**3-inch FPV racing quadcopter: frame kit**

**Who and why**
- For racing clubs and pilots who build, fly and repair their own craft. They crash often and pay for every spare.

**Targets**
- 2,000 kits a year.
- Over turning propellers and aerial: at most 210 × 210 × 100 mm, to fit a carrying case.
- 151 g ready to fly, with battery.
- Full thrust 2.9 N per motor; 0.06 h (3.6 min) of racing on 11.1 V.
- 60 N up at any one motor leaves the frame unbent.
- Camera tilt adjustable from 30° to 50°.
- Camera shielded in a nose-first crash.
- Video aerial held above the propellers, near upright when the craft flies nose-down.
- Dry-weather flying only.

**Must fit**
- Motors: size 1404, 19 mm across, four M2 screws on a 9 mm circle.
- Propellers: 76.2 mm.
- Flight board: 32 mm square, holes on a 25.5 mm square, USB socket underneath.
- Camera: 14 mm wide, M2 side screws.
- Battery: 58–62 × 21–23 × 17–19 mm, about 40 g, XT30 plug.
- Video transmitter: bare board, 17 × 14 × 3 mm, with whip aerial.
- Receiver: 17 × 11 mm.

**Use and repair**
- Battery changed by hand, without tools.
- One driver size for every screw.
- USB reached without dismantling the craft.

**Cost**
- Frame kit, without flight gear: at most €30 to make, tooling spread over three years.

**Maker**
- A small plastics-moulding and sheet-cutting shop. It cannot cut carbon-fibre laminate, and its printers cannot run rubber-soft plastics.

**Design reasoning**

**What the craft asks of its frame**

Flight is the easy load. Four motors at 2.9 N lift 11.6 N, over seven times the craft's weight, and each bends its arm only a little. The crash load of 60 N on one motor is twenty times larger and sizes the structure. Mass pulls the other way: the bought gear and hardware alone come to about 108 g, which leaves 43 g for everything we make.

Heights below are measured from the top of the base plate, and positions from its centre.

**Keeping four discs off a narrow body**

The case would allow a wider craft, but longer arms add weight and crash leverage. I take 140 mm between diagonal motors. On a true X the discs would come within 11.4 mm of the centreline, and a body wide enough for the electronics is about 11 mm to each side. So the arms lie 40° from the cross axis. The motors are then 107.2 mm apart across and 90 mm fore and aft. The discs clear the centreline by 15.5 mm, the body by over 4 mm and each other by 13.8 mm.

The flight board is turned 45°, so that its edges face the arms and its mounting posts fall between them. The motor wires run straight in. The price is that its side corners stand about 10 mm out of the body.

**One plate or bolted arms**

Bolted arms could be replaced singly, which suits an owner who pays for repairs. They need a second deck to clamp them: 31.5 × 31.5 × 2 mm of aluminium is already 5.6 g, plus screws. Mass and the cost aim both favour one flat plate. A bent arm then costs a whole plate and a rebuild.

The arm is 12.6 mm wide where it leaves the deck, 54 mm from the motor. At 2 mm thick its section modulus is 12.6 × 2² / 6 = 8.4 mm³.

- Full thrust: 2.9 × 54 / 8.4 = 19 MPa.
- Crash: 60 × 54 / 8.4 = 386 MPa.

Aluminium 7075-T6, at about 500 MPa, yields at 78 N. Ordinary 6061-T6, at about 275 MPa, would bend at 43 N, and 7075 only 1.5 mm thick at 44 N. Carbon laminate would save about 12 g, but this shop cannot cut it. The plate is routed, drilled and tapped from sheet in one set-up, then anodised black.

**Covering wires and electronics with one tool**

The body needs a roof, and twelve motor wires need cover from the propellers. A separate roof and four arm covers would need more tooling and more fastenings. The cost aim settles it: one polycarbonate shell, 1.1 mm thick, with a sleeve over each arm. It is injection moulded, open at the bottom and drafted, so the mould needs no slides.

Its bosses sit on four bought 16 mm standoffs. That height clears the capacitor over the board, whose top is at 13.2 mm, and the board posts, which end at 14 mm. A cable tie holds each sleeve near the motor, and a flange keeps the tie from slipping off. Dry-weather use allows open arches at the sides, which pass the board's corners and cooling air.

**Soft pieces where the ground hits**

The nose, battery pouch, tail fin and transmitter mount are TPU: they must give in a crash and grip what they hold. Printing would suit this number, but our printers cannot run TPU, so all four are injection moulded. Their tools are the weakest point of the cost case.

**Tilting the camera**

The camera pivots on two M2 screws through the nose's cheeks, which squeeze its case and hold the setting by friction. The nose's face slopes at 48°, so the lens looks out within 12° of square to it over the tilts asked for. The 17 mm long opening lets the lens swing from about 25°, where it meets the lower rim, to 59°, where the case lands on two lugs.

The rim is 3.4 mm high. From 30° to 50° the glass stands up to 2.6 mm beyond the nose's face, and the edge of the lens barrel up to 3.3 mm. A rim of 1.8 mm would leave the glass 0.8 mm proud. A taller one comes nearer to the edge of the wide picture, so this one stops just above the barrel.

**Where the battery goes**

On the roof, the pack would drive into shell and board in a hard landing. Under the plate it hangs from the structure, and its pouch is the landing foot. The pouch floor is 1.1 mm thick, so the pack feels every landing.

Inside, the pouch is 23 mm wide, with soft beads that take up the play. A stretch strap closes the heel, 59.6 mm from the front stop. A 62 mm pack stretches it by 2.4 mm; a 58 mm pack has 1.6 mm of play. The pilot pulls the strap down by a tab and slides the pack out. A port through the pouch then gives access to the USB socket.

The four lower screws pass through the pouch into tapped holes in the plate, and each standoff is locked down on its screw. That joint is metal on metal, so soft TPU carries no preload.

**Holding the aerial up**

A 5 mm nylon tube pushes into the fin and reaches about 57 mm. The aerial's lead runs up inside it, past the propellers and through a bend of 40° aft. A bend of 22° would leave the aerial leaning 28° forward at 50° nose-down; 40° keeps it within 10° of upright from 30° to 50°. The whip is about a quarter wave long, 13 mm at 5.8 GHz, and the straight tube above the bend is 18.5 mm. Metal would screen it.

**Power and wiring**

A propeller needs an estimated 14 mN·m at 2.4 N of thrust, so 2.9 N takes about 14 × 2.9 / 2.4 = 17 mN·m. The motor gives just that steadily, and 25 at peak. Its shaft runs in two ball bearings. Full throttle draws an estimated 28 A in bursts, near the XT30's 30 A peak. A fresh pack could exceed that, so throttle is limited to 90% in the settings. There is no fuse.

Three wires from each motor run along the arm, with a small bow of slack, and end on pads under the board. The plug sits in the transmitter mount at the tail, and the transmitter stands on edge beside the receiver, with air on both faces.

**Building and repairing it**

Posts and their nuts go on the plate first, then pouch, lower screws and standoffs. The board follows with the motor wires already soldered, then the motors. Receiver, nose with camera, and transmitter mount come next, then shell, fin, ties and stick. Propellers go on after a test, and the battery last.

Propellers come off with two screws each. Removing the shell means taking off the propellers, which overlap its sleeves, undoing four screws, drawing the aerial out of the fin and fitting four new ties. Changing a motor also means taking off the nose and lifting the board to reach its pads, which is slow.

**Check against the brief**

- Size: met, 183 × 166 × 82 mm against 210 × 210 × 100 mm.
- Mass: missed. Gear 108 g, plate 26 g, shell about 9 g and the other pieces about 17 g make 160 g before wiring, already 9 g over. The aluminium plate is the main cause.
- Full thrust: the frame carries 2.9 N per motor, at 19 MPa in the arm. The motors reach it only on a fresh pack without the throttle limit; with the limit it is missed, at an estimated 2.4 N.
- 60 N at one motor: the plate holds to 78 N. The shell's sleeve must flex with it, which is to be tested.
- Flight time: to be tested. An estimated mean of 7 A for 0.06 h uses 0.42 Ah of a 0.52 Ah pack.
- Camera tilt: met, about 25° to 59°. The soft end stops and the friction hold are to be tested.
- Camera shielding: not shown. On flat ground the glass lies 3.4 − 2.6 = 0.8 mm behind the unpressed rim, and the case behind the nose's face. A stone or twig can still reach the glass. How far the soft rim gives in a crash, and whether it shows in the picture, are to be tested. If it gives more than 3.4 − 3.3 = 0.1 mm, the edge of the lens barrel can strike the ground, and the rim must be made thicker or taller.
- Aerial: height met, as its lead is led up to 41 mm and the propeller screws end at 20 mm. Near upright: met, as the tube's top end leans 40 − 30 = 10° aft at 30° nose-down and 50 − 40 = 10° forward at 50°. Whether the bought whip lies wholly above the bend is to be tested.
- Dry weather: met. Nothing is sealed, and the transmitter's temperature is to be tested.
- Bought gear: all fits but the extreme packs. The smallest is held but loose, and needs a foam pad at the front stop, which isn't in the model yet. The tallest must bow the pouch's floor by 19 − 17.6 = 1.4 mm at its beads. How stiffly it slides in is to be tested, and the floor lowered with its beads if it jams, since even without beads the pouch is only 18.8 mm high inside.
- Battery change without tools: met.
- One driver: met, all screws are M2 with the same key. The nylon nuts need a 4 mm spanner.
- USB: met, with the battery out.
- Cost: not costed. The single plate, the one-tool shell, the cut-tube stick and the bought standoffs serve it. Before release the pieces and the five moulds, spread over 3 × 2,000 = 6,000 kits, must be priced against the €30.

**What comes next**

The model below still lacks the feet in the first point, and the other two points wait for the buyer. All three hold up its release.

1. Give the pouch feet beside the pack that carry landings into the plate, since a crushed cell can burn. Drop tests with a dummy pack must size them; they add mass.
2. Ask the buyer to accept a heavier craft. Even a bought-in carbon plate leaves 160 − 12 = 148 g, which about 4 g of wiring and then the feet take past 151 g.
3. Ask too: a larger, heavier plug than the XT30, so that the throttle limit can go, or 2.4 N?

design.py (build123d, millimetres) builds the pieces and their assembly, and ends with product, the parts list, where each made piece names the folder of its shop programs. Its other words: bodies: what moves as one, the first standing still; joins: how the copies of a body hold; joints: a tree, each at 0 in the pose drawn; holds_by: the pair that keeps a setting, or hand, or load; flexible: thin and springy; stops: copies that meet at the end of a range; cables: drawn only; order: each copy with the way it comes from, and how far; show: about six seconds of the product at work; in_place: wound, tied or threaded where it sits; yearly: how many are made in a year; spec: the ratings, loads, sizes and flows of such a product; drives: what moves each axis; balances: it walks, flies, swims or balances. Part 1 of 2:

FILE: design.py
"""A 3-inch FPV racing quadcopter. The frame kit is made here; its flight gear is bought."""

import functools
import math

from build123d import *


# The frame's pieces share one origin: the middle of the plate's top face, nose toward -y.
WHEELBASE = 140
MOTOR_R = WHEELBASE / 2
SWEEP = 40  # arms, from the cross axis
ARM_ANGLES = (SWEEP, 180 - SWEEP, 180 + SWEEP, 360 - SWEEP)
DRAFT = 1
LEAD_IN = 0.3
SQUEEZE = 0.2  # of TPU on each side of what it grips

# M2 button-head screws and nylon nuts
M2, M2_PITCH, M2_CLEAR = 2, 0.4, 2.2
HEAD_D, HEAD_H, HEAD_RIM, HEAD_FLAT, HEAD_KEY, KEY_DEPTH = 3.5, 1.3, 0.3, 1.8, 1.3, 0.9
HEAD_ROOM = 3.9
NUT_FLATS, NUT_H = 4, 1.6
MOTOR_SCREW, FRAME_SCREW, PROP_SCREW, POST_SCREW = 4, 6, 7, 16

# Standoffs and board posts
STANDOFF_D, STANDOFF_H, STANDOFF_TAP, STANDOFF_EDGE = 3.5, 16, 6, 0.1
SLEEVE_BORE = STANDOFF_D - SQUEEZE  # TPU sleeves grip the knurl
FRONT_X, FRONT_Y = 7.6, -19
REAR_X, REAR_Y = 7, 43.5
FRONT_STANDOFFS = [(FRONT_X, FRONT_Y), (-FRONT_X, FRONT_Y)]
REAR_STANDOFFS = [(REAR_X, REAR_Y), (-REAR_X, REAR_Y)]
STANDOFFS = FRONT_STANDOFFS + REAR_STANDOFFS
POST_R = 18  # 25.5 x 25.5 board pattern, turned 45 degrees
SPINE_POSTS = [(0, -POST_R), (0, POST_R)]
SIDE_POSTS = [(POST_R, 0), (-POST_R, 0)]
POSTS = SPINE_POSTS + SIDE_POSTS
STACK = 16  # 16 x 16 board pattern

# Base plate
PLATE_T, PLATE_EDGE = 2, 0.2
ARM_ROOT_HALF, ARM_END_HALF = 6.5, 5.8
PAD_ROOT, PAD_HALF, TIP_R, TIP_HALF = 60.2, 10.4, 81.5, 3.9
MOTOR_PCD, MOTOR_CLEAR = 9, 4.5  # 9 mm four-hole motor pattern, and room for the shaft's clip
FRONT, REAR = -21.7, 46.5  # ends of the plate's spine and of the shell
BOW_HALF, TAIL_HALF, TAIL_ROOT_HALF = 10.2, 10.9, 12.5
DECK_SIDE, LUG_R = 31.5, 3
WINDOW_W, WINDOW_L, WINDOW_Y = 13, 10, 33.5
CENTRE_HOLE, DECK_SLOT_W, DECK_SLOT_L, DECK_SLOT_Y = 16, 9, 4.4, 12.8
PLATE_CORNER_R = 1.5

# Shell
WALL = 1.1
SPINE_FRONT_HALF, SPINE_REAR_HALF = 11.6, 10.9  # at the plate
CROWN, ROOF_PITCH, CROWN_R, EAVE_R = 18, 4, 20, 1.5
PEAK, GABLE_PITCH, GABLE_END, GABLE_R = 23.6, 26, 7, 2
SKIRT, RIDGE_R, SKIRT_R, ROOT_BLEND = 1.1, 2.4, 1.6, 2.5
SLEEVE_ROOT, RIDGE_ROOT = 8, 14  # along the arm, and the height at which the flanks meet there
SLEEVE_END, RIDGE_END = 59.7, 4.9  # the sleeve ends 0.8 short of the motor's bell
FLANGE_T, FLANGE_HALF, FLANGE_SIDE, FLANGE_H, FLANGE_TOP_HALF, FLANGE_BLEND = 1.15, 8, 3.5, 6.4, 2.5, 0.4
ARCH_FOOT, ARCH_APEX, ARCH_R = 11.8, 17.2, 5.5
FRONT_SEAT, REAR_SEAT, BOSS_D = 17.8, 17.2, 5.9
AERIAL_NOTCH = 3

# Nose. Its face frame has x across, y up the face and z out of it.
FACE_SLOPE, TIP_Y, TIP_Z = 48, -44.5, -2.8
FACE = Plane((0, TIP_Y, TIP_Z), (1, 0, 0), (0, -math.sin(math.radians(FACE_SLOPE)), math.cos(math.radians(FACE_SLOPE))))
FACE_OUTLINE = [(9.3, 0), (11.2, 21), (7.9, 30.6), (0, 33.6)]  # half width, and distance up the face
NOSE_BACK = FRONT - 0.2
CHIN_HALF, CHIN_Y, CHIN_Z = 9.4, -31.2, -19.8
CHIN_LAND = 1  # blunts the edge where the mould parts
WAIST_Z = 0.5
NOSE_BACK_CORNERS = [(9.9, -10), (11.4, WAIST_Z), (11.5, 13), (10.4, 17.4)]  # half width and height
NOSE_SLEEVE_OUT, NOSE_SLEEVE_BACK, NOSE_SLEEVE_R = 10.4, -15.8, 2
BOARD_ROOM, BOARD_HEADROOM = 0.55, 1  # between the sleeves and the board
LENS_W, LENS_L, LENS_U, LENS_R = 12.6, 17, 11.3, 5.2
RIM_W, RIM_H, RIM_RAMP = 1.6, 3.4, 16.5  # the rim stands above the lens at tilts of 30 to 50 degrees
FACE_T, CHEEK_GAP, BAY_SLOPE, BAY_ROOF, BAY_L, LOFT_W, LOFT_TOP = 1.5, 14, 51, 9, 40, 9.6, 17  # 14 mm camera bay
LUG_W, LUG_CLEAR, LUG_REACH = 3, 7.7, 8.5  # the camera's upper stop, from its pivot
PIVOT_U, PIVOT_DEPTH, CHEEK_SEAT = 9.8, 6.4, 10.2
PIVOT = FACE.from_local_coords((0, PIVOT_U, -PIVOT_DEPTH))
BAY = Plane(PIVOT, (-1, 0, 0), (0, math.cos(math.radians(BAY_SLOPE)), -math.sin(math.radians(BAY_SLOPE))))  # z runs down the bay, y toward its roof

# Battery and pouch. The pouch takes packs of 58 to 62 x 21 to 23 x 17 to 19.
PACK_W, PACK_L, PACK_H, PACK_R, PACK_FRONT = 22, 60, 18, 3, -20.9  # 3S 520 mAh pack
POUCH_WALL, ROOF_T, ROOF_WEB, STOP_T, POUCH_TOP_R = 1.1, 3, 1, 0.9, 2
SIDE_PLAY, FLOOR_PLAY, PACK_SQUEEZE, BEAD_W, FLOOR_BEAD_X = 0.5, 0.8, 0.4, 2.4, 6.5
CHANNEL_X, CHANNEL_W = 7.3, 4.6
PACK_TOP, PACK_HEEL = -PLATE_T - ROOF_T, PACK_FRONT + PACK_L
POUCH_HALF, POUCH_FRONT = PACK_W / 2 + SIDE_PLAY + POUCH_WALL, PACK_FRONT - STOP_T
DECK = PLATE_T + ROOF_T + PACK_H + FLOOR_PLAY + POUCH_WALL  # top of the plate above the floor
FLOOR_FRONT, FLOOR_REAR, RAKE_END = -10, 24, 39
STRAP_TOP, STRAP_H, STRAP_SLOT, TAB_W, TAB_L = -12.5, 4, 1.5, 9, 8
PORT_W, PORT_L = 8.4, 12  # passes a micro USB plug of 7 x 10.6

# Fin and stick
FIN_TIP, FIN_SHOULDER, FIN_HALF, FIN_REAR, FIN_TAIL_HALF, FIN_TOP = 21.7, 42.5, 10.3, 48.5, 4.5, 19.6
RIB_T, RIB_HEEL, RIB_TIP = 1.3, (2.6, 44.5), (6.7, 47.3, 30.5)
SOCKET_Y, SOCKET_D, SOCKET_TOP, SOCKET_FLOOR, AERIAL_HOLE = 44.7, 7.8, 27.6, 20.5, 2.5
RING_Z, RING_R, RING_H = 24.5, 0.5, 0.1
STICK_D, STICK_WALL, STICK_FOOT, STICK_BEND, STICK_R, STICK_END = 5, 1, 7.5, 40, 20, 18.5  # the whip lies in the straight end

# Transmitter mount, and the XT30 plug that it holds
MOUNT_H, MOUNT_HALF, MOUNT_CORNER_R, MOUNT_WALL, MOUNT_FRONT = 7, 9.5, 2.2, 1, 40.5
JAW_T, JAW_H, SHELF_T, SHELF_HALF, SHELF_REAR = 1.4, 12, 1.2, 9.4, 50.5
SHOULDER_T, LEAD_SLOT = 1.5, 2.6
VTX_T, VTX_L, VTX_H, VTX_X, VTX_Y = 3, 17, 14, 6, 32
GUIDE_H, GUIDE_LAP, RUNNER_W, RUNNER_T = 9, 1.2, 6.8, 1.5
XT30_W, XT30_H, XT30_PITCH, XT30_L, XT30_NOSE, XT30_GRIP, XT30_CUP = 5.2, 10.2, 5, 9.5, 5, 6, 2
XT30_Z, XT30_WALL, XT30_PIN = 7.2, 0.6, 2
WAIST_FROM, WAIST_L, WAIST_DEPTH = 1.2, 2.6, 0.6  # the plug's grip recess, from its back
XT30_BACK = MOUNT_FRONT + SHOULDER_T
XT30_Y = XT30_BACK + XT30_L  # where the two plugs meet
XT30_POLES = [(0, XT30_Z - XT30_PITCH / 2), (0, XT30_Z + XT30_PITCH / 2)]

# Cable ties, 2.5 x 100
TIE_R, TIE_W, TIE_T, TIE_HEAD = 56, 2.5, 1, (5, 5, 3.8)

# Motor 1404 and 3-inch propeller
BELL_D, BELL_FOOT, BELL_SHOULDER, BELL_SEAT, SEAT_D = 19, 4.2, 10.6, 13.5, 8
SHAFT_D, PROP_SHAFT_D, SHAFT_TOP = 2, 1.5, 18.5
BASE_D, BASE_T, BASE_ARM, TUBE_D, TUBE_H = 12.6, 2.5, 3.6, 6.4, 10
BEARING_D, BEARING_W, BEARING_LEVELS = 5, 2.5, (1.2, 7.5)
STATOR_D, STATOR_H, STATOR_Z, SLOTS, POLES = 14, 4, 5.5, 9, 12
TOOTH_W, COIL_T, COIL_FROM, COIL_TO = 1.2, 0.85, 4.2, 6.2
AIR_GAP, MAGNET_T, RING_D = 0.2, 1, 17.8
VENTS, VENT_R, VENT_L, VENT_WIDE, VENT_NARROW = 5, 6.3, 4.2, 4.4, 2
PROP_D, PROP_PITCH, PROP_HUB_D, PROP_HUB_H, PROP_HOLES = 76.2, 45, 9, 5, 5
BLADE = [(3.6, 4), (9, 6.4), (16, 9), (24, 9), (32, 7), (36.5, 4.4), (PROP_D / 2, 2)]  # radius and chord

# Flight electronics
BOARD_SIDE, BOARD_CORNER_R, BOARD_T, BOARD_Z, BOARD_HOLE = 32, 2.5, 1.2, 3, 3
BOARD_TOP = BOARD_Z + BOARD_T
GROMMET_D, GROMMET_TOP = 4.5, 8
USB_W, USB_T, USB_H, USB_WALL = 7.5, 2.5, 5, 0.3
PAD_R, PAD_PITCH, PAD_T = 14.6, 2, 0.15
BATTERY_PAD = (4.8, 14.6)
SIGNAL_PITCH, CAMERA_PADS, RX_PADS, VTX_PADS = 0.9, (3, -9.5), (-6, 6), (6.2, 6)
CAP_D, CAP_L, CAP_Y, CAP_Z, CAP_LEG, CAP_HOLE = 6.3, 11, 11, 10, 0.6, (3.6, 12.8)
RX_W, RX_L, RX_T, RX_X, RX_Y = 11, 17, 3.4, -3.2, 31.3
CAMERA_AHEAD, CAMERA_BEHIND, CAMERA_LENS_D, CAMERA_REACH, CAMERA_TAP = 3, 6, 9.5, 9, 3.5
TILT, TILT_MIN, TILT_MAX = 35, 25, 59

# Silicone wires: 24, 18 and 30 AWG, and the aerial's coax
PHASE_D, POWER_D, SIGNAL_D, AERIAL_D = 1.6, 2.3, 0.8, 1.13
LEADS_Z = 1.2  # where a motor's leads leave it
SLACK_R, SLACK_Z, SLACK_END = 34, 3.2, 24  # their bow of slack under the sleeve

ON_BASE = (Align.CENTER, Align.CENTER, Align.MIN)
UNDER_TOP = (Align.CENTER, Align.CENTER, Align.MAX)
FROM_BELOW = Rot(180, 0, 0)


def tan(degrees):
    return math.tan(math.radians(degrees))


def mirrored(half):
    """A closed outline from its +x half."""
    return half + [(-x, *rest) for x, *rest in reversed(half) if x]


def across_arm(r, angle=0):
    """The upright plane across an arm, r from the centre."""
    return Plane(Rot(0, 0, angle) * Plane.YZ.offset(r).location)


def across_spine(y):
    return Plane.XZ.offset(-y)


# ---------------------------------------------------------------- base plate


def make_base_plate():
    with BuildPart() as plate:
        with BuildSketch() as outline:
            Rectangle(DECK_SIDE, DECK_SIDE, rotation=45)  # its side corners are the lugs for the board's posts
            fillet(outline.vertices(), LUG_R)
            Polygon(*mirrored([(BOW_HALF, FRONT), (BOW_HALF, 0), (TAIL_ROOT_HALF, 0), (TAIL_HALF, REAR)]), align=None)
            for angle in ARM_ANGLES:
                with Locations(Rot(0, 0, angle - 90)):
                    Polygon(*mirrored([(ARM_ROOT_HALF, 0), (ARM_END_HALF, PAD_ROOT), (PAD_HALF, MOTOR_R), (TIP_HALF, TIP_R)]), align=None)
            with Locations((0, WINDOW_Y)):
                Rectangle(WINDOW_W, WINDOW_L, mode=Mode.SUBTRACT)
            with Locations((0, DECK_SLOT_Y)):
                Rectangle(DECK_SLOT_W, DECK_SLOT_L, mode=Mode.SUBTRACT)
            Circle(CENTRE_HOLE / 2, mode=Mode.SUBTRACT)  # the board's USB socket looks down through it
        extrude(amount=-PLATE_T)
        fillet([e for e in plate.edges().filter_by(Axis.Z) if abs(e.center().Y) > LUG_R], PLATE_CORNER_R)
        chamfer(plate.faces().sort_by(Axis.Z)[-1].edges(), PLATE_EDGE)  # spares the wires
        with Locations(*[Rot(0, 0, angle) * Pos(MOTOR_R, 0) for angle in ARM_ANGLES]):
            Hole(MOTOR_CLEAR / 2)
            with PolarLocations(MOTOR_PCD / 2, 4, 45):
                Hole(M2_CLEAR / 2)
        with Locations(*POSTS):
            Hole(M2_CLEAR / 2)
        with Locations(*STANDOFFS):  # tapped M2: each standoff locks on its screw against the plate, so the pouch carries no preload
            Hole(M2 / 2)
        with GridLocations(STACK, STACK, 2, 2):
            Hole(M2_CLEAR / 2)
    return plate.part


# ---------------------------------------------------------------- shell


def roof_section(apex, pitch, radius, inset):
    """A pitched roof with a rounded ridge, wider and deeper than the shell."""
    half, top = SPINE_FRONT_HALF + 2, apex - inset * math.hypot(1, tan(pitch))
    with BuildSketch() as roof:
        Polygon(*mirrored([(half, -10), (half, top - half * tan(pitch)), (0, top)]), align=None)
        fillet(roof.vertices().sort_by(Axis.Y)[-1], radius - inset)
    return roof.sketch


def spine_body(inset=0):
    """The spine's outside, or with inset its room, which runs past the open ends and below the plate's top. It is longer in front, for the sleeves' blends to run out on."""
    taper = (SPINE_FRONT_HALF - SPINE_REAR_HALF) / (REAR - FRONT)
    front, rear = FRONT - ROOT_BLEND, REAR + inset
    fall = (PEAK - CROWN) / (GABLE_END - FRONT)
    with BuildPart() as spine:
        with BuildSketch(across_spine(front - 1)):
            add(roof_section(CROWN, ROOF_PITCH, CROWN_R, inset))
        extrude(amount=front - REAR - 3)
        with BuildSketch(across_spine(front - 1)):
            add(roof_section(PEAK + (ROOT_BLEND + 1) * fall, GABLE_PITCH, GABLE_R, inset))
        extrude(amount=GABLE_END - front + 9, dir=(0, 1, -fall))
        with BuildSketch(Plane.XY.offset(-inset)):
            Polygon(*mirrored([(SPINE_FRONT_HALF - inset + ROOT_BLEND * taper, front), (SPINE_REAR_HALF - inset * (1 + taper), rear)]), align=None)
        extrude(amount=PEAK + 3, taper=DRAFT, mode=Mode.INTERSECT)
        eaves = [e for e in spine.edges() if e.center().Z > STANDOFF_H - 1 and abs(e.center().X) > 9 and abs((e % 0.5).Y) > 0.9]
        fillet(eaves, EAVE_R - inset)
    return spine.part


def sleeve_section(r, inset=0):
    """The tent across a sleeve, r from the centre; a negative inset gives what lies round it."""
    ridge = RIDGE_ROOT + (RIDGE_END - RIDGE_ROOT) * (r - SLEEVE_ROOT) / (SLEEVE_END - SLEEVE_ROOT)
    half = ARM_ROOT_HALF + (ARM_END_HALF - ARM_ROOT_HALF) * r / PAD_ROOT
    eave, foot = half - SKIRT * tan(DRAFT), half + 4 * tan(DRAFT)
    with BuildSketch() as tent:
        Polygon(*mirrored([(foot, -4), (eave, SKIRT), (0, ridge)]), align=None)
        if inset:
            offset(amount=-inset, kind=Kind.INTERSECTION)
        levels = tent.vertices().group_by(Axis.Y)
        fillet(levels[2], RIDGE_R - inset)
        fillet(levels[1], SKIRT_R - inset)
    return tent.sketch


def sleeve_body(angle, inset=0):
    with BuildPart() as sleeve:
        for r in (SLEEVE_ROOT, SLEEVE_END + inset if inset else SLEEVE_END - FLANGE_T / 2):
            with BuildSketch(across_arm(r, angle)):
                add(sleeve_section(r, inset))
        loft(ruled=True)
        split(bisect_by=Plane.XY.offset(-inset))
    return sleeve.part


def flange_body():
    """The lip at a sleeve's end, which keeps the tie on."""
    with BuildPart() as flange:
        with BuildSketch():
            with Locations((SLEEVE_END - FLANGE_T / 2, 0)):
                Rectangle(FLANGE_T, 2 * FLANGE_HALF)
        extrude(amount=FLANGE_H, taper=DRAFT / 2)
        chamfer(flange.edges().filter_by(Axis.X).group_by(Axis.Z)[-1], FLANGE_HALF - FLANGE_TOP_HALF, FLANGE_H - FLANGE_SIDE, reference=flange.faces().sort_by(Axis.Z)[-1])
    return flange.part


def sleeve_roots(body):
    """The edges along which the sleeves meet the spine's flanks."""
    flanks = [f for f in body.faces().filter_by(GeomType.PLANE) if abs(f.normal_at().X) > 0.99 and f.area > 200]
    return [e for f in flanks for e in f.edges() if 0.1 < e.center().Z < RIDGE_ROOT and FRONT + 1 < e.center().Y < REAR - 1]


@functools.cache
def shell_skin():
    """The shell's outside as one solid: what the mould's cavity forms."""
    with BuildPart() as skin:
        add(spine_body())
        for angle in ARM_ANGLES:
            add(sleeve_body(angle))
        fillet(sleeve_roots(skin.part), ROOT_BLEND)
        with BuildSketch(Plane.YZ):  # the front end
            Polygon((FRONT, 0), (FRONT + 2 * PEAK * tan(DRAFT), 2 * PEAK), (FRONT - 2 * ROOT_BLEND, 2 * PEAK), (FRONT - 2 * ROOT_BLEND, 0), align=None)
        extrude(amount=SPINE_FRONT_HALF + ROOT_BLEND, both=True, mode=Mode.SUBTRACT)
        with Locations(*[Rot(0, 0, angle) for angle in ARM_ANGLES]):
            add(flange_body())
        fillet([e for e in skin.edges(Select.NEW) if e.center().Z > 0.1], FLANGE_BLEND)
        for seat, places in ((FRONT_SEAT, FRONT_STANDOFFS), (REAR_SEAT, REAR_STANDOFFS)):
            with BuildSketch(Plane.XY.offset(seat)):
                with Locations(*places):
                    Circle(HEAD_ROOM / 2)
            extrude(amount=5, taper=-DRAFT, mode=Mode.SUBTRACT)
    return skin.part


@functools.cache
def shell_hollow():
    """The room inside the shell, with its openings: what the mould's core forms."""
    with BuildPart() as room:
        add(spine_body(WALL))
        for angle in ARM_ANGLES:
            add(sleeve_body(angle, WALL))
        fillet(sleeve_roots(room.part), ROOT_BLEND)  # leaves room round the board's edges
        with BuildSketch(Plane.XY.offset(STANDOFF_H)):  # bosses that sit on the standoffs
            with Locations(*STANDOFFS):
                Circle(BOSS_D / 2)
        extrude(amount=PEAK - STANDOFF_H, taper=-DRAFT, mode=Mode.SUBTRACT)
        with BuildSketch(Plane.YZ) as arch:  # side openings for the board's corners
            Polygon(*mirrored([(ARCH_FOOT, -WALL / 2), (ARCH_FOOT, 0), (0, ARCH_APEX)]), align=None)
            fillet(arch.vertices().sort_by(Axis.Y)[-1], ARCH_R)
        extrude(amount=MOTOR_R / 2, both=True)
        with BuildSketch(Plane.XY.offset(STANDOFF_H - 1)):
            with Locations(*STANDOFFS):
                Circle(M2_CLEAR / 2)
            with Locations((0, REAR)):  # way for the aerial
                SlotCenterToCenter(2 * (REAR - SOCKET_Y) + 1, AERIAL_NOTCH, rotation=90)
        extrude(amount=CROWN - STANDOFF_H + 2)
    return room.part


def make_shell():
    with BuildPart() as shell:
        add(shell_skin())
        add(shell_hollow(), mode=Mode.SUBTRACT)
    return shell.part




def nose_hull():
    """The faceted wedge ahead of the shell."""
    corners = [tuple(FACE.from_local_coords((half, u, 0))) for half, u in FACE_OUTLINE]
    corners += [(CHIN_HALF, CHIN_Y, CHIN_Z), (CHIN_HALF - 0.05, CHIN_Y + CHIN_LAND, CHIN_Z)]
    corners += [(half, NOSE_BACK, z) for half, z in NOSE_BACK_CORNERS]
    with BuildPart() as hull:
        ConvexPolyhedron(mirrored(corners), align=None)
    return hull.part


def nose_bay():
    """The camera bay. It opens down and aft, under the sleeves, and the camera goes in that way"""
    chin = Plane((0, TIP_Y, TIP_Z), z_dir=(0, CHIN_Z - TIP_Z, TIP_Y - CHIN_Y))
    half = CHEEK_GAP / 2 - SQUEEZE
    with BuildPart() as lugs:  # at full tilt the underside of the camera's case lands on them
        with BuildSketch(BAY.offset(-BAY_ROOF)):
            Polygon((half - LUG_W, -LUG_CLEAR), (half - LUG_W, -2 * BAY_ROOF), (CHEEK_GAP, -2 * BAY_ROOF), (CHEEK_GAP, -LUG_CLEAR), align=None)
        extrude(amount=BAY_ROOF + LUG_REACH, taper=DRAFT / 2)
        split(bisect_by=Plane(PIVOT, z_dir=(0, math.sin(math.radians(TILT_MAX)), math.cos(math.radians(TILT_MAX)))).offset(-CHEEK_GAP / 2), keep=Keep.BOTTOM)
        mirror(about=Plane.YZ)
    with BuildPart() as bay:
        with BuildSketch(BAY.offset(-BAY_ROOF)):
            Polygon(*mirrored([(half, -2 * BAY_ROOF), (half, BAY_ROOF)]), align=None)
        extrude(amount=BAY_L, taper=-DRAFT / 2)
        for wall in (FACE, chin):
            split(bisect_by=wall.offset(-FACE_T), keep=Keep.BOTTOM)
        add(lugs.part, mode=Mode.SUBTRACT)
    return bay.part


def nose_loft():
    """The way for the camera's lead and for cooling air, between the sleeves"""
    with BuildPart() as way:
        with BuildSketch(across_spine(PIVOT.Y)):
            Polygon(*mirrored([(LOFT_W / 2, -PLATE_T), (LOFT_W / 2, LOFT_TOP)]), align=None)
        extrude(amount=PIVOT.Y - NOSE_SLEEVE_BACK - 1, taper=-DRAFT / 2)
        split(bisect_by=FACE.offset(-FACE_T), keep=Keep.BOTTOM)
    return way.part


def lens_opening():
    with BuildPart() as opening:
        with BuildSketch(FACE.offset(-FACE_T)):
            with Locations((0, LENS_U)):
                RectangleRounded(LENS_W, LENS_L, LENS_R)
        extrude(amount=FACE_T + RIM_H, taper=-DRAFT)
    return opening.part


def nose_sleeves():
    """Two blocks that close round the front standoffs over their whole height."""
    with BuildPart() as sleeves:
        with BuildSketch() as block:
            Polygon(*mirrored([(NOSE_SLEEVE_OUT, NOSE_BACK - 1), (NOSE_SLEEVE_OUT - 0.05, NOSE_SLEEVE_BACK)]), align=None)
            fillet(block.vertices().group_by(Axis.Y)[-1], NOSE_SLEEVE_R)
        extrude(amount=STANDOFF_H, taper=DRAFT)
        with BuildSketch():  # room for the board's front corner
            Rectangle(BOARD_SIDE + 2 * BOARD_ROOM, BOARD_SIDE + 2 * BOARD_ROOM, rotation=45)
        extrude(amount=BOARD_TOP + BOARD_HEADROOM, mode=Mode.SUBTRACT)
    return sleeves.part


@functools.cache
def nose_body():
    """The nose without the holes that the mould's slides form."""
    with BuildPart() as rim:
        with BuildSketch(FACE):
            with Locations((0, LENS_U)):
                RectangleRounded(LENS_W + 2 * RIM_W, LENS_L + 2 * RIM_W, LENS_R + RIM_W)
        extrude(amount=RIM_H, taper=5)
        top = LENS_U + LENS_L / 2 + RIM_W
        with BuildSketch(Plane(FACE.origin, FACE.y_dir, FACE.x_dir)):  # the rim runs out toward the top
            Polygon((RIM_RAMP, RIM_H), (top, 0.3), (top + 1, 0.3), (top + 1, RIM_H), align=None)
        extrude(amount=LENS_W, both=True, mode=Mode.SUBTRACT)
    with BuildPart() as nose:
        add(nose_hull())
        add(nose_sleeves())
        add(rim.part)
        for room in (nose_bay(), nose_loft(), lens_opening()):
            add(room, mode=Mode.SUBTRACT)
    return nose.part


def cheek_pin(side):
    """The hole and the seat for one camera screw."""
    with BuildPart() as pin:
        with Locations(Plane((side * CHEEK_SEAT, PIVOT.Y, PIVOT.Z), z_dir=(side, 0, 0))):
            Cylinder(M2_CLEAR / 2, CHEEK_SEAT - CHEEK_GAP / 2 + 0.5, align=UNDER_TOP)
            Cylinder(HEAD_ROOM / 2, 2, align=ON_BASE)
    return pin.part


def make_nose():
    with BuildPart() as nose:
        add(nose_body())
        with Locations(*FRONT_STANDOFFS):
            Cylinder(SLEEVE_BORE / 2, STANDOFF_H, align=ON_BASE, mode=Mode.SUBTRACT)
        for side in (1, -1):
            add(cheek_pin(side), mode=Mode.SUBTRACT)
    return nose.part


def pouch_room():
    """The tunnel for the pack, from the front stop to the heel strap"""
    half, floor = POUCH_HALF - POUCH_WALL, -DECK + POUCH_WALL
    with BuildPart() as room:
        with BuildSketch(across_spine(PACK_FRONT)) as tunnel:
            Polygon(*mirrored([(half, floor), (half, PACK_TOP)]), align=None)
            fillet(tunnel.vertices().group_by(Axis.Y)[0], PACK_R)
            fillet(tunnel.vertices().group_by(Axis.Y)[-1], POUCH_TOP_R - POUCH_WALL)
            with Locations(*mirrored([(CHANNEL_X, PACK_TOP)])):  # channels keep the screw heads off the pack
                Rectangle(CHANNEL_W, 2 * (ROOF_T - ROOF_WEB))
            with Locations(*mirrored([(half, STRAP_TOP - STRAP_H / 2)])):  # beads on the springy walls and floor take up the play
                Ellipse(SIDE_PLAY + PACK_SQUEEZE, BEAD_W / 2, mode=Mode.SUBTRACT)
            with Locations(*mirrored([(FLOOR_BEAD_X, floor)])):
                Ellipse(BEAD_W / 2, FLOOR_PLAY + PACK_SQUEEZE, mode=Mode.SUBTRACT)
        extrude(amount=PACK_FRONT - REAR)
    return room.part


def heel_notch():
    """What is cut from the walls above the heel strap, so that fingers reach the pack's sides."""
    with BuildPart() as notch:
        with BuildSketch(Plane.YZ) as rake:
            Polygon((FLOOR_REAR, STRAP_TOP), (REAR, STRAP_TOP), (REAR, PACK_TOP), (RAKE_END, PACK_TOP), (FLOOR_REAR, STRAP_TOP + STRAP_SLOT), align=None)
            fillet(rake.vertices().group_by(Axis.X)[0].sort_by(Axis.Y)[-1], STRAP_SLOT)
        extrude(amount=POUCH_HALF + 1, both=True)
    return notch.part


def make_pouch():
    """A closed sleeve with a stop in front and a stretch strap behind. To change the pack, the strap is pulled down off its heel by the tab."""
    strap_back = PACK_HEEL - PACK_SQUEEZE
    with BuildPart() as pouch:
        with BuildSketch(across_spine(POUCH_FRONT)) as section:
            Polygon(*mirrored([(POUCH_HALF, -DECK), (POUCH_HALF, -PLATE_T)]), align=None)
            fillet(section.vertices().group_by(Axis.Y)[0], PACK_R + POUCH_WALL)
            fillet(section.vertices().group_by(Axis.Y)[-1], POUCH_TOP_R)
        extrude(amount=POUCH_FRONT - REAR)
        with BuildSketch(Plane.XY.offset(-PLATE_T)):  # the roof narrows to the plate's tail
            Polygon((POUCH_HALF, RAKE_END), (POUCH_HALF, REAR), (TAIL_HALF, REAR), (TAIL_HALF, REAR_Y), align=None)
            mirror(about=Plane.YZ)
        extrude(amount=-ROOF_T, mode=Mode.SUBTRACT)
        add(pouch_room(), mode=Mode.SUBTRACT)
        add(heel_notch(), mode=Mode.SUBTRACT)
        with BuildSketch(Plane.YZ):  # raked front and open heel, which also let the driver at the screws
            Polygon((POUCH_FRONT, STRAP_TOP), (POUCH_FRONT, -DECK), (FLOOR_FRONT, -DECK), (PACK_FRONT, STRAP_TOP), align=None)
            Polygon((FLOOR_REAR, STRAP_TOP), (FLOOR_REAR, -DECK), (REAR, -DECK), (REAR, STRAP_TOP), align=None)
        extrude(amount=POUCH_HALF + 1, both=True, mode=Mode.SUBTRACT)
        with BuildSketch(Plane.XY.offset(STRAP_TOP)):  # heel strap, a little shorter than the pack
            for inset, mode in ((0, Mode.ADD), (POUCH_WALL, Mode.SUBTRACT)):
                with BuildSketch(mode=mode) as loop:
                    Polygon(*mirrored([(POUCH_HALF - inset, FLOOR_REAR), (POUCH_HALF - inset, strap_back + POUCH_WALL - inset)]), align=None)
                    fillet(loop.vertices().group_by(Axis.Y)[-1], POUCH_TOP_R + POUCH_WALL - inset)
        extrude(amount=-STRAP_H)
        with BuildSketch(Plane.XY.offset(STRAP_TOP - STRAP_H)) as tab:  # pull tab
            Polygon(*mirrored([(TAB_W / 2, strap_back), (TAB_W / 2, strap_back + POUCH_WALL + TAB_L)]), align=None)
            fillet(tab.vertices().group_by(Axis.Y)[-1], PACK_R)
        extrude(amount=POUCH_WALL)
        with BuildSketch(Plane.XY.offset(-PLATE_T)):  # the spine posts' heads lie in a trough in the roof, which covers them
            Polygon(*mirrored([(PORT_W / 2, PACK_FRONT + 0.5), (PORT_W / 2, REAR - POUCH_WALL)]), align=None)
        extrude(amount=POUCH_WALL - ROOF_T, mode=Mode.SUBTRACT)
        with BuildSketch(Plane.XY.offset(-PLATE_T)):  # USB port through roof and floor, used with the pack out
            RectangleRounded(PORT_W, PORT_L, 1.5)
        extrude(amount=PLATE_T - DECK, mode=Mode.SUBTRACT)
        with Locations(*[(x, y, -PLATE_T) for x, y in STANDOFFS]):
            Hole(M2_CLEAR / 2, ROOF_WEB)
    return pouch.part


def fin_rib(side, inward=0):
    tip_x, tip_y, tip_z = RIB_TIP
    middle = [(0, FIN_TIP + 1.5, FIN_TOP - 1), (0, FIN_TIP + 1.5, FIN_TOP + 0.6), (tip_x, tip_y, tip_z), (tip_x - 0.3, tip_y + 0.9, tip_z - 1), (*RIB_HEEL, FIN_TOP - 1)]
    with BuildPart() as rib:
        ConvexPolyhedron([(side * (x + across - inward), y, z) for x, y, z in middle for across in (-RIB_T / 2, RIB_T / 2)], align=None)
    return rib.part


def make_fin():
    with BuildPart() as fin:
        with BuildSketch(Plane.XY.offset(STANDOFF_H)) as arrowhead:
            Polygon(*mirrored([(0, FIN_TIP - 1), (FIN_HALF, FIN_SHOULDER), (FIN_HALF, REAR), (FIN_TAIL_HALF, FIN_REAR)]), align=None)
            fillet(arrowhead.vertices(), 1)
        extrude(amount=FIN_TOP - STANDOFF_H, taper=DRAFT)
        for side in (1, -1):
            add(fin_rib(side))
            with BuildPart() as backing:  # keeps the rib whole behind the driver's way
                add(fin_rib(side, RIB_T - 0.2))
                with Locations((side * REAR_X, REAR_Y, FIN_TOP)):
                    Cylinder(HEAD_ROOM / 2 + RIB_T, RIB_TIP[2] - FIN_TOP, align=ON_BASE, mode=Mode.INTERSECT)
        with BuildSketch(Plane.XY.offset(SOCKET_TOP)):
            with Locations((0, SOCKET_Y)):
                Circle(SOCKET_D / 2)
        extrude(amount=STANDOFF_H - SOCKET_TOP, taper=-DRAFT)
        with BuildSketch(across_spine(FIN_TIP - 2)):  # the underside lies on the roof
            add(roof_section(CROWN, ROOF_PITCH, CROWN_R, 0))
        extrude(amount=FIN_TIP - FIN_REAR - 5, mode=Mode.SUBTRACT)
        with Locations(*[(x, y, REAR_SEAT) for x, y in REAR_STANDOFFS]):  # spigots locate it in the shell's screw seats
            Cylinder(HEAD_ROOM / 2 - 0.1, 1, align=ON_BASE)
        with Locations(*[(x, y, FIN_TOP) for x, y in REAR_STANDOFFS]):
            Hole(M2_CLEAR / 2, FIN_TOP - STANDOFF_H)
            Cylinder(HEAD_ROOM / 2, RIB_TIP[2] - FIN_TOP, align=ON_BASE, mode=Mode.SUBTRACT)  # straight way past the ribs for screw and driver
        with Locations((0, SOCKET_Y, SOCKET_TOP)):
            CounterBoreHole(AERIAL_HOLE / 2, STICK_D / 2 - SQUEEZE, SOCKET_TOP - SOCKET_FLOOR)
            CounterSinkHole(AERIAL_HOLE / 2, STICK_D / 2 + LEAD_IN, 1, 90)
        with Locations((0, SOCKET_Y, RING_Z)):  # a ring in the socket bites the stick
            Torus(STICK_D / 2 - SQUEEZE - RING_H + RING_R, RING_R)
    return fin.part


def make_transmitter_mount():
    """A low bridge on the rear standoffs, so that the tail stays open as the air's way out. It holds the transmitter by its two ends and the XT30 plug by its waist."""
    slot_half, pocket_t = XT30_W / 2 - SQUEEZE, VTX_T - 2 * SQUEEZE
    key_half, key_front = slot_half - WAIST_DEPTH, XT30_BACK + WAIST_FROM
    with BuildPart() as mount:
        with BuildSketch() as bridge:
            Polygon(*mirrored([(MOUNT_HALF, MOUNT_FRONT), (MOUNT_HALF, REAR)]), align=None)
            fillet(bridge.vertices(), MOUNT_CORNER_R)
        extrude(amount=MOUNT_H, taper=DRAFT / 2)
        with BuildSketch():  # jaws for the plug
            Polygon(*mirrored([(slot_half + JAW_T, MOUNT_FRONT), (slot_half + JAW_T, REAR)]), align=None)
        extrude(amount=JAW_H, taper=DRAFT / 2)
        with BuildSketch(Plane.XY.offset(MOUNT_H)) as shelf:  # the shelf looks out of the tail and steadies the plug's mouth
            Polygon(*mirrored([(SHELF_HALF, REAR_Y), (SHELF_HALF, SHELF_REAR)]), align=None)
            fillet(shelf.vertices().group_by(Axis.Y)[-1], 1)
        extrude(amount=-SHELF_T)
        for width, height in ((RUNNER_W, RUNNER_T), (VTX_T + 2 * MOUNT_WALL, GUIDE_H)):  # runner and end guides for the transmitter
            with BuildSketch():
                with Locations((VTX_X, VTX_Y + MOUNT_WALL / 2)):
                    RectangleRounded(width, VTX_L + 3 * MOUNT_WALL, 1)
            extrude(amount=height, taper=DRAFT / 2)
        with BuildSketch(Plane.XY.offset(RUNNER_T)):  # both its faces lie bare between the guides
            with Locations((VTX_X, VTX_Y)):
                Rectangle(pocket_t, VTX_L)
                Rectangle(VTX_T + 3 * MOUNT_WALL, VTX_L - 2 * GUIDE_LAP)
        extrude(amount=GUIDE_H, taper=-DRAFT / 2, mode=Mode.SUBTRACT)
        with BuildSketch(Plane.XY.offset(XT30_Z - XT30_H / 2)):  # slot for the plug: its shoulders take the push, and a key in each jaw the pull
            Polygon(*mirrored([(LEAD_SLOT / 2, MOUNT_FRONT - 1), (LEAD_SLOT / 2, XT30_BACK), (slot_half, XT30_BACK), (slot_half, key_front), (key_half, key_front),
                               (key_half, key_front + WAIST_L), (slot_half, key_front + WAIST_L), (slot_half, SHELF_REAR + 1)]), align=None)
        extrude(amount=JAW_H, taper=-DRAFT / 2, mode=Mode.SUBTRACT)
        with BuildSketch(Plane.XY.offset(GUIDE_H - LEAD_IN)):  # lead-ins to the guides and the jaws
            with Locations((VTX_X, VTX_Y)):
                Rectangle(pocket_t, VTX_L)
        extrude(amount=LEAD_IN, taper=-45, mode=Mode.SUBTRACT)
        with BuildSketch(Plane.XY.offset(JAW_H - 3 * LEAD_IN)):
            Polygon(*mirrored([(key_half, XT30_BACK + 3 * LEAD_IN), (key_half, REAR + 1)]), align=None)
        extrude(amount=3 * LEAD_IN, taper=-45, mode=Mode.SUBTRACT)
        with Locations(*[Pos(x, y) * FROM_BELOW for x, y in REAR_STANDOFFS]):
            CounterSinkHole(SLEEVE_BORE / 2, SLEEVE_BORE / 2 + LEAD_IN, JAW_H, 90)
    return mount.part


def make_stick():
    with BuildPart() as stick:
        with BuildLine(Plane.YZ) as path:
            foot = Line((0, 0), (0, STICK_FOOT))
            bow = JernArc(foot @ 1, foot % 1, STICK_R, -STICK_BEND)
            PolarLine(bow @ 1, STICK_END, direction=bow % 1)
        with BuildSketch():
            Circle(STICK_D / 2)
            Circle(STICK_D / 2 - STICK_WALL, mode=Mode.SUBTRACT)
        sweep(path=path.line)
    return stick.part


# ---------------------------------------------------------------- bought hardware


def button_screw(length):
    with BuildPart() as screw:
        with BuildSketch(Plane.XZ):
            with BuildLine():
                Polyline((HEAD_FLAT / 2, HEAD_H), (0, HEAD_H), (0, -length), (M2 / 2 - 0.2, -length), (M2 / 2, 0.2 - length), (M2 / 2, 0), (HEAD_D / 2, 0), (HEAD_D / 2, HEAD_RIM))
                RadiusArc((HEAD_D / 2, HEAD_RIM), (HEAD_FLAT / 2, HEAD_H), -HEAD_D / 2)
            make_face()
        revolve(axis=Axis.Z)
        with BuildSketch(Plane.XY.offset(HEAD_H)):
            RegularPolygon(HEAD_KEY / 2, 6, major_radius=False)
        extrude(amount=-KEY_DEPTH, mode=Mode.SUBTRACT)
    return screw.part


def make_motor_screw():
    return button_screw(MOTOR_SCREW)


def make_frame_screw():
    return button_screw(FRAME_SCREW)


def make_propeller_screw():
    return button_screw(PROP_SCREW)


def make_post():
    return button_screw(POST_SCREW)


def make_nut():
    with BuildPart() as nut:
        with BuildSketch():
            RegularPolygon(NUT_FLATS / 2, 6, major_radius=False)
            Circle(M2 / 2, mode=Mode.SUBTRACT)
        extrude(amount=NUT_H)
    return nut.part


def make_standoff():
    with BuildPart() as standoff:
        Cylinder(STANDOFF_D / 2, STANDOFF_H, align=ON_BASE)  # knurl left plain
        chamfer(standoff.edges().filter_by(GeomType.CIRCLE), STANDOFF_EDGE)
        Cylinder(M2 / 2, STANDOFF_TAP, align=ON_BASE, mode=Mode.SUBTRACT)
        with Locations((0, 0, STANDOFF_H)):
            Hole(M2 / 2, STANDOFF_TAP)
    return standoff.part


def make_cable_tie():
    """Drawn tight round a sleeve and its arm, which run along +x; the tail is cut flush."""
    ends = (TIE_R - TIE_W / 2, TIE_R + TIE_W / 2)
    with BuildPart() as tie:
        for gap, mode in ((TIE_T, Mode.ADD), (0, Mode.SUBTRACT)):
            for r in ends:
                with BuildSketch(across_arm(r)) as loop:
                    add(sleeve_section(r, -gap))
                    split(bisect_by=Plane.XZ.offset(PLATE_T + gap), keep=Keep.BOTTOM)
                    if gap:
                        fillet(loop.vertices().group_by(Axis.Y)[0], gap + 0.2)
            loft(ruled=True, mode=mode)
        with BuildPart(Location((TIE_R, ARM_END_HALF + 1.8, -PLATE_T))) as head:
            Box(*TIE_HEAD, align=UNDER_TOP)
            fillet(head.edges(), 0.7)
            with Locations((0, 0, -TIE_HEAD[2])):
                Box(TIE_W + 0.6, 2 * TIE_T, 2, mode=Mode.SUBTRACT)
                Box(TIE_W, TIE_T, 1, align=ON_BASE)
        with Locations((TIE_R, ARM_END_HALF + 0.2 + TIE_T / 2, -PLATE_T)):
            Box(TIE_W, TIE_T, 2)
    return tie.part


# ---------------------------------------------------------------- bought flight gear, which the pilot adds to the kit


def make_motor_base():
    """Four tapped feet and the bearing tube; the leads leave toward -x."""
    with BuildPart() as base:
        with BuildSketch():
            Circle(TUBE_D / 2 + 0.6)
            for angle in (45, 135):
                SlotOverall(BASE_D, BASE_ARM, rotation=angle)
        extrude(amount=BASE_T)
        Cylinder(TUBE_D / 2, TUBE_H, align=ON_BASE)
        Cylinder(BEARING_D / 2 - 0.6, TUBE_H, align=ON_BASE, mode=Mode.SUBTRACT)
        Cylinder(BEARING_D / 2, BEARING_LEVELS[0] + BEARING_W, align=ON_BASE, mode=Mode.SUBTRACT)
        with Locations((0, 0, TUBE_H)):
            Hole(BEARING_D / 2, BEARING_W)
        with Locations((-TUBE_D / 2, 0, LEADS_Z)):  # sleeve round the three leads
            Box(BELL_D / 2 - TUBE_D / 2 - 1, 3 * PHASE_D + 0.2, PHASE_D + 0.4, align=(Align.MAX, Align.CENTER, Align.CENTER))
        with PolarLocations(MOTOR_PCD / 2, 4, 45):
            Hole(M2 / 2)
    return base.part


def make_motor_bearing():
    with BuildPart() as bearing:
        Cylinder(BEARING_D / 2, BEARING_W, align=ON_BASE)
        Hole(SHAFT_D / 2)
        with BuildSketch(Plane.XY, Plane.XY.offset(BEARING_W)):  # the shields lie a little below the rings
            Circle(BEARING_D / 2 - 0.4)
            Circle(SHAFT_D / 2 + 0.4, mode=Mode.SUBTRACT)
        extrude(amount=0.15, both=True, mode=Mode.SUBTRACT)
    return bearing.part


def make_motor_stator():
    with BuildPart() as stator:
        with BuildSketch(Plane.XY.offset(STATOR_Z)):
            Circle(STATOR_D / 2)
            Circle(COIL_TO + 0.2, mode=Mode.SUBTRACT)
            with PolarLocations(STATOR_D / 2, SLOTS, 180 / SLOTS):
                Rectangle(2, 1.1, mode=Mode.SUBTRACT)
            with PolarLocations((COIL_FROM + COIL_TO) / 2, SLOTS):
                Rectangle(COIL_TO - COIL_FROM + 1, TOOTH_W)
            Circle(COIL_FROM - 0.3)
            Circle(TUBE_D / 2, mode=Mode.SUBTRACT)
        extrude(amount=STATOR_H)
    return stator.part


def make_motor_windings():
    with BuildPart() as windings:
        for k in range(SLOTS):
            with BuildSketch(across_arm(COIL_FROM, k * 360 / SLOTS)):
                with Locations((0, STATOR_Z + STATOR_H / 2)):
                    RectangleRounded(TOOTH_W + 2 * COIL_T, STATOR_H + 3 * COIL_T, COIL_T + 0.3)
                    Rectangle(TOOTH_W, STATOR_H, mode=Mode.SUBTRACT)
            extrude(amount=COIL_TO - COIL_FROM)
        with BuildSketch(Plane.XY.offset(STATOR_Z - 0.2)):  # the wires that link the coils
            Circle(COIL_FROM + 0.8)
            Circle(TUBE_D / 2, mode=Mode.SUBTRACT)
        extrude(amount=-0.6)
    return windings.part


def make_motor_magnets():
    """Twelve magnets in their steel ring."""
    inner = STATOR_D / 2 + AIR_GAP
    with BuildPart() as magnets:
        with BuildSketch(Plane.XY.offset(STATOR_Z - 0.5)):
            Circle(RING_D / 2)
            Circle(inner, mode=Mode.SUBTRACT)
            with PolarLocations(inner, POLES):
                Rectangle(2 * MAGNET_T, 0.7, mode=Mode.SUBTRACT)
        extrude(amount=STATOR_H + 1)
    return magnets.part


def make_motor_bell():
    with BuildPart() as bell:
        with BuildSketch(Plane.XZ):
            with BuildLine():
                Polyline((SEAT_D / 2, BELL_SEAT), (SHAFT_D / 2, BELL_SEAT), (SHAFT_D / 2, TUBE_H), (SHAFT_D / 2 + 0.4, TUBE_H), (SHAFT_D / 2 + 0.4, BELL_SEAT - 2.5), (SEAT_D / 2, BELL_SEAT - 2.5),
                         (SEAT_D / 2 + 0.6, BELL_SEAT - 1.3), (RING_D / 2 - 1.5, BELL_SHOULDER + 0.7), (RING_D / 2, STATOR_Z + STATOR_H + 0.5), (RING_D / 2, BELL_FOOT), (BELL_D / 2, BELL_FOOT), (BELL_D / 2, BELL_SHOULDER),
                         (BELL_D / 2 - 0.9, BELL_SHOULDER + 1.3))
                RadiusArc((BELL_D / 2 - 0.9, BELL_SHOULDER + 1.3), (SEAT_D / 2, BELL_SEAT), -BELL_D / 2)
            make_face()
        revolve(axis=Axis.Z)
        with BuildSketch(Plane.XY.offset(BELL_SHOULDER)):  # air windows, wide and narrow by turns
            with PolarLocations(VENT_R, VENTS):
                Ellipse(VENT_L / 2, VENT_WIDE / 2)
            with PolarLocations(VENT_R, VENTS, 180 / VENTS):
                Ellipse(VENT_L / 2, VENT_NARROW / 2)
        extrude(amount=BELL_SEAT - BELL_SHOULDER, mode=Mode.SUBTRACT)
        with PolarLocations(PROP_HOLES / 2, 4):
            Hole(M2 / 2)
    return bell.part


def make_motor_shaft():
    """With the clip under the lower bearing."""
    clip = BEARING_LEVELS[0]
    with BuildPart() as shaft:
        with BuildSketch(Plane.XZ):
            Polygon((0, 0.2), (SHAFT_D / 2, 0.2), (SHAFT_D / 2, clip - 0.45), (SHAFT_D / 2 + 0.6, clip - 0.45), (SHAFT_D / 2 + 0.6, clip - 0.05), (SHAFT_D / 2, clip - 0.05), (SHAFT_D / 2, BELL_SEAT),
                    (PROP_SHAFT_D / 2, BELL_SEAT), (PROP_SHAFT_D / 2, SHAFT_TOP - 0.2), (PROP_SHAFT_D / 2 - 0.2, SHAFT_TOP), (0, SHAFT_TOP), align=None)
        revolve(axis=Axis.Z)
    return shaft.part


def propeller(hand):
    """Three blades of even pitch; hand 1 lifts when it turns anticlockwise, seen from above."""
    with BuildPart() as blade:
        for r, chord in BLADE:
            twist = min(math.degrees(math.atan(PROP_PITCH / (2 * math.pi * r))), 36)
            with BuildSketch(across_arm(r)):
                with Locations((-hand * (r / 28) ** 3, PROP_HUB_H / 2)):
                    Ellipse(chord / 2, 0.75 - r / 70, rotation=hand * twist)
        loft()
    with BuildPart() as prop:
        Cylinder(PROP_HUB_D / 2, PROP_HUB_H, align=ON_BASE)
        with PolarLocations(0, 3):
            add(blade.part)
        Hole(PROP_SHAFT_D / 2)
        with PolarLocations(PROP_HOLES / 2, 2):
            Hole(M2_CLEAR / 2)
    return prop.part


def make_anticlockwise_propeller():
    return propeller(1)


def make_clockwise_propeller():
    return propeller(-1)


def pad_row(middle, count, pitch):
    return [(middle[0] + (k - (count - 1) / 2) * pitch, middle[1]) for k in range(count)]


def make_main_board():
    """Flight controller and four speed controllers on one board, its corners fore, aft and to the sides."""
    top, under = Plane.XY.offset(BOARD_TOP), Plane.XY.offset(BOARD_Z)
    with BuildPart() as board:
        with BuildSketch(under) as outline:
            Rectangle(BOARD_SIDE, BOARD_SIDE, rotation=45)
            fillet(outline.vertices(), BOARD_CORNER_R)
            with Locations(*POSTS):
                Circle(BOARD_HOLE / 2, mode=Mode.SUBTRACT)
        extrude(amount=BOARD_T)
        with BuildSketch(under):  # the motors' solder pads lie under the edges, where the shell's sleeves are wide
            with Locations(*[Rot(0, 0, angle) * Pos(PAD_R, k * PAD_PITCH) for angle in ARM_ANGLES for k in (-1, 0, 1)]):
                Rectangle(2.2, 1.4)
        extrude(amount=-PAD_T)
        with BuildSketch(top):  # solder pads: battery, camera, receiver, transmitter
            with Locations(*mirrored([BATTERY_PAD, CAP_HOLE])):
                Circle(1.3)
            with Locations(*pad_row(CAMERA_PADS, 3, SIGNAL_PITCH), *pad_row(RX_PADS, 4, SIGNAL_PITCH), *pad_row(VTX_PADS, 4, SIGNAL_PITCH)):
                Rectangle(0.6, 1.4)
        extrude(amount=PAD_T)
        with BuildSketch(top):  # processor, gyroscope, video overlay, flash, regulator and current shunt
            with Locations((0, 0)):
                Rectangle(7, 7, rotation=45)
            with Locations((10.5, 0), (-10.5, 0)):
                Rectangle(3.5, 3.5, rotation=45)
            with Locations((0, 8), (6.8, -4.6), (-6.8, -4.6)):
                Rectangle(3, 3, rotation=45)
            with Locations((0, 13)):
                Rectangle(3.6, 2)
        extrude(amount=1)
        with BuildSketch(under):  # each speed controller: its processor and three half bridges
            with PolarLocations(6.2, 4, 45):
                Rectangle(3.5, 3.5)
            for turn in (45, 135, 225, 315):
                with Locations(*[Rot(0, 0, turn) * Pos(10.8, k * 4) for k in (-1, 0, 1)]):
                    Rectangle(3.3, 3.3)
        extrude(amount=-0.9)
        with Locations(*mirrored([CAP_HOLE])):
            Hole(CAP_LEG / 2 + 0.02)
        with Locations((0, 0, BOARD_Z)):  # micro USB socket, facing down through the plate and the pouch's port
            Box(USB_T, USB_W, USB_H, align=UNDER_TOP)
            with Locations((0, 0, -USB_H)):
                Box(USB_T - 2 * USB_WALL, USB_W - 2 * USB_WALL, USB_H - 1, align=ON_BASE, mode=Mode.SUBTRACT)
    return board.part

def make_grommet():
    """As the two nuts squeeze it."""
    with BuildPart() as grommet:
        with BuildSketch(Plane.XZ):
            Polygon((M2 / 2, NUT_H), (GROMMET_D / 2, NUT_H), (GROMMET_D / 2, BOARD_Z), (BOARD_HOLE / 2, BOARD_Z), (BOARD_HOLE / 2, BOARD_TOP), (GROMMET_D / 2, BOARD_TOP), (GROMMET_D / 2, GROMMET_TOP), (M2 / 2, GROMMET_TOP), align=None)
        revolve(axis=Axis.Z)
        fillet(grommet.edges().filter_by(GeomType.CIRCLE).group_by(SortBy.RADIUS)[-1], 0.3)
    return grommet.part


def make_capacitor():
    """It lies over the board, with its legs bent down into two holes beside the battery pads."""
    with BuildPart() as capacitor:
        with BuildSketch(across_spine(CAP_Y)):
            with Locations((0, CAP_Z)):
                Circle(CAP_D / 2)
        extrude(amount=CAP_L)
        fillet(capacitor.edges().filter_by(GeomType.CIRCLE), 0.5)
        for side in (1, -1):
            x, y = CAP_HOLE
            with BuildLine() as leg:
                FilletPolyline((side * 1.25, CAP_Y - 1, CAP_Z), (side * 1.25, y, CAP_Z), (side * x, y, CAP_Z - 1), (side * x, y, BOARD_Z - 0.6), radius=0.7)
            with BuildSketch(Plane(leg.line @ 0, z_dir=leg.line % 0)):
                Circle(CAP_LEG / 2)
            sweep(path=leg.line)
    return capacitor.part


def make_receiver():
    """In clear sleeving, on a pad of foam tape; its aerial is a ceramic chip."""
    with BuildPart() as receiver:
        with Locations((RX_X, RX_Y)):
            Box(RX_W, RX_L, RX_T, align=ON_BASE)
        fillet(receiver.edges().filter_by(Axis.Y).group_by(Axis.Z)[-1], 1.2)
        with Locations((RX_X - 2.5, RX_Y + RX_L / 2 - 2.5, RX_T)):
            Box(2.5, 2.5, 3, align=ON_BASE)
    return receiver.part


def make_video_transmitter():
    """A bare board with its shield can, standing on its edge in the air that passes through the shell."""
    with BuildPart() as transmitter:
        with Locations((VTX_X, VTX_Y, RUNNER_T)):
            Box(VTX_T, VTX_L, VTX_H, align=ON_BASE)
        fillet(transmitter.edges().filter_by(Axis.Z), 0.3)
    return transmitter.part


def xt30_section(grow=0):
    """XT30: round on the minus side, square on the plus side."""
    with BuildSketch() as section:
        with Locations((0, XT30_Z)):
            Rectangle(XT30_W + 2 * grow, XT30_H + 2 * grow)
        fillet(section.vertices().group_by(Axis.Y)[-1], XT30_W / 2 + grow - 0.3)
    return section.sketch


def make_power_plug():
    with BuildPart() as plug:
        with BuildSketch(across_spine(XT30_Y)):
            add(xt30_section())
        extrude(amount=XT30_L)
        with BuildSketch(across_spine(XT30_Y)):
            add(xt30_section(-XT30_WALL))
        extrude(amount=XT30_NOSE, mode=Mode.SUBTRACT)
        with Locations(*mirrored([(XT30_W / 2, XT30_BACK + WAIST_FROM + WAIST_L / 2, XT30_Z)])):  # grip recess in each flat side
            Box(2 * WAIST_DEPTH, WAIST_L, XT30_H, mode=Mode.SUBTRACT)
        with BuildSketch(across_spine(XT30_Y - 1)):  # pins, which end in solder cups
            with Locations(*XT30_POLES):
                Circle(XT30_PIN / 2)
        extrude(amount=XT30_L + XT30_CUP - 1)
    return plug.part


def make_battery_plug():
    with BuildPart() as plug:
        with BuildSketch(across_spine(XT30_Y)):
            add(xt30_section())
        extrude(amount=-XT30_GRIP)
        with BuildSketch(across_spine(XT30_Y)):
            add(xt30_section(-XT30_WALL))
            with Locations(*XT30_POLES):
                Circle(XT30_PIN / 2, mode=Mode.SUBTRACT)
        extrude(amount=XT30_NOSE)
    return plug.part


def make_battery():
    """Its balance lead, which only the charger uses and which tucks under the heel strap, is left off"""
    with BuildPart() as pack:
        with Locations((0, PACK_FRONT + PACK_L / 2, PACK_TOP)):
            Box(PACK_W, PACK_L, PACK_H, align=UNDER_TOP)
        fillet([e for e in pack.edges() if e.center().Y < PACK_HEEL - 1 and e.center().Z < PACK_TOP - 1], PACK_R)
        fillet(pack.faces().sort_by(Axis.Z)[-1].edges().sort_by(Axis.Y)[:-1], 0.8)
    return pack.part


def make_camera():
    """About its pivot, looking along +z."""
    with BuildPart() as camera:
        with BuildSketch(Plane.XY.offset(-CAMERA_BEHIND)):
            RectangleRounded(CHEEK_GAP, CHEEK_GAP, 1)
        extrude(amount=CAMERA_BEHIND + CAMERA_AHEAD)
        Cylinder(CAMERA_LENS_D / 2 - 0.75, CAMERA_REACH, align=ON_BASE)
        with Locations((0, 0, CAMERA_REACH)):
            Cylinder(CAMERA_LENS_D / 2, 4, align=UNDER_TOP)
        chamfer(camera.edges().group_by(Axis.Z)[-1], 0.5)
        with Locations((0, 0, CAMERA_REACH)):
            Hole(CAMERA_LENS_D / 2 - 1.5, 0.7)
        with Locations((0, 0, CAMERA_REACH - 8)):  # the front glass
            Sphere(8, arc_size1=66)
        with Locations(*[Plane((side * CHEEK_GAP / 2, 0, 0), z_dir=(side, 0, 0)) for side in (1, -1)]):
            Hole(M2 / 2, CAMERA_TAP)
    return camera.part


# ---------------------------------------------------------------- assembly

UP = Pos(0, 0, DECK)
ROTOR_ANGLES = (180 - SWEEP, 180 + SWEEP, SWEEP, 360 - SWEEP)  # rear right, front right, rear left, front left
ARMS = [UP * Rot(0, 0, angle) for angle in ROTOR_ANGLES]
MOTORS = [arm * Pos(MOTOR_R, 0) for arm in ARMS]
SEATS = [motor * Pos(0, 0, BELL_SEAT) for motor in MOTORS]
CAMERA = UP * Pos(PIVOT) * Rot(90 - TILT, 0, 0)
UNDER_POUCH = -PLATE_T - ROOF_WEB

if __name__ == "__main__":
    frame_screw, post, nut, standoff, grommet = make_frame_screw(), make_post(), make_nut(), make_standoff(), make_grommet()
    motor_screw, propeller_screw, tie = make_motor_screw(), make_propeller_screw(), make_cable_tie()
    base, bearing, stator, windings = make_motor_base(), make_motor_bearing(), make_motor_stator(), make_motor_windings()
    bell, magnets, shaft = make_motor_bell(), make_motor_magnets(), make_motor_shaft()
    clockwise, anticlockwise = make_clockwise_propeller(), make_anticlockwise_propeller()
    assembly = Compound(children=[
        UP * make_base_plate(),  # Base plate-1
        UP * make_shell(),  # Shell-1
        UP * make_nose(),  # Nose-1
        UP * make_pouch(),  # Pouch-1
        UP * make_fin(),  # Fin-1
        UP * make_transmitter_mount(),  # Transmitter mount-1
        UP * Pos(0, SOCKET_Y, SOCKET_FLOOR) * make_stick(),  # Stick-1
        *[arm * tie for arm in ARMS],  # Cable tie
        *[UP * Pos(x, y) * standoff for x, y in STANDOFFS],  # Standoff
        *[UP * Pos(x, y, UNDER_POUCH) * FROM_BELOW * frame_screw for x, y in STANDOFFS],  # Frame screw
        *[UP * Pos(x, y, FRONT_SEAT) * frame_screw for x, y in FRONT_STANDOFFS],  # Frame screw
        *[UP * Pos(x, y, FIN_TOP) * frame_screw for x, y in REAR_STANDOFFS],  # Frame screw
        *[UP * Pos(side * CHEEK_SEAT, PIVOT.Y, PIVOT.Z) * Rot(0, side * 90, 0) * frame_screw for side in (1, -1)],  # Camera screw
        *[UP * Pos(x, y, -PLATE_T) * FROM_BELOW * post for x, y in POSTS],  # Post
        *[UP * Pos(x, y, z) * nut for z in (0, GROMMET_TOP) for x, y in POSTS],  # Nut
        *[UP * Pos(x, y) * grommet for x, y in POSTS],  # Grommet
        UP * make_main_board(),  # Main board-1
        UP * make_capacitor(),  # Capacitor-1
        UP * make_receiver(),  # Receiver-1
        UP * make_video_transmitter(),  # Video transmitter-1
        UP * make_power_plug(),  # Power plug-1
        UP * make_battery_plug(),  # Battery plug-1
        UP * make_battery(),  # Battery-1
        CAMERA * make_camera(),  # Camera-1
        *[motor * base for motor in MOTORS],  # Motor base
        *[motor * Pos(0, 0, z) * bearing for motor in MOTORS for z in BEARING_LEVELS],  # Motor bearing
        *[motor * stator for motor in MOTORS],  # Motor stator
        *[motor * windings for motor in MOTORS],  # Motor windings
        *[motor * bell for motor in MOTORS],  # Motor bell
        *[motor * magnets for motor in MOTORS],  # Motor magnets
        *[motor * shaft for motor in MOTORS],  # Motor shaft
        *[motor * hole * Pos(0, 0, -PLATE_T) * FROM_BELOW * motor_screw for motor in MOTORS for hole in PolarLocations(MOTOR_PCD / 2, 4, 45)],  # Motor screw
        *[seat * clockwise for seat in (SEATS[0], SEATS[3])],  # Clockwise propeller
        *[seat * anticlockwise for seat in (SEATS[1], SEATS[2])],  # Anticlockwise propeller
        *[seat * Pos(side * PROP_HOLES / 2, 0, PROP_HUB_H) * propeller_screw for seat in SEATS for side in (1, -1)],  # Propeller screw
    ])


# ---------------------------------------------------------------- product


def copies(piece, *numbers):
    return [f"{piece}-{n}" for n in numbers]


def thread(start, end, male=False):
    return {"male": male, "d": M2, "pitch": M2_PITCH, "from": list(start), "to": list(end)}


def screw_entry(length, grams):
    return {"bought": f"button head socket screw M2 x {length}, with nylon thread-lock patch", "material": "steel 10.9", "finish": "blackened steel", "grams": grams, "threads": [thread((0, 0, 0), (0, 0, -length), True)]}


def motor_entry(material, finish, grams, threads=()):
    return {"bought": "brushless outrunner motor 1404, 4500 KV, 12 A, shaft 1.5", "material": material, "finish": finish, "grams": grams, "threads": list(threads)}
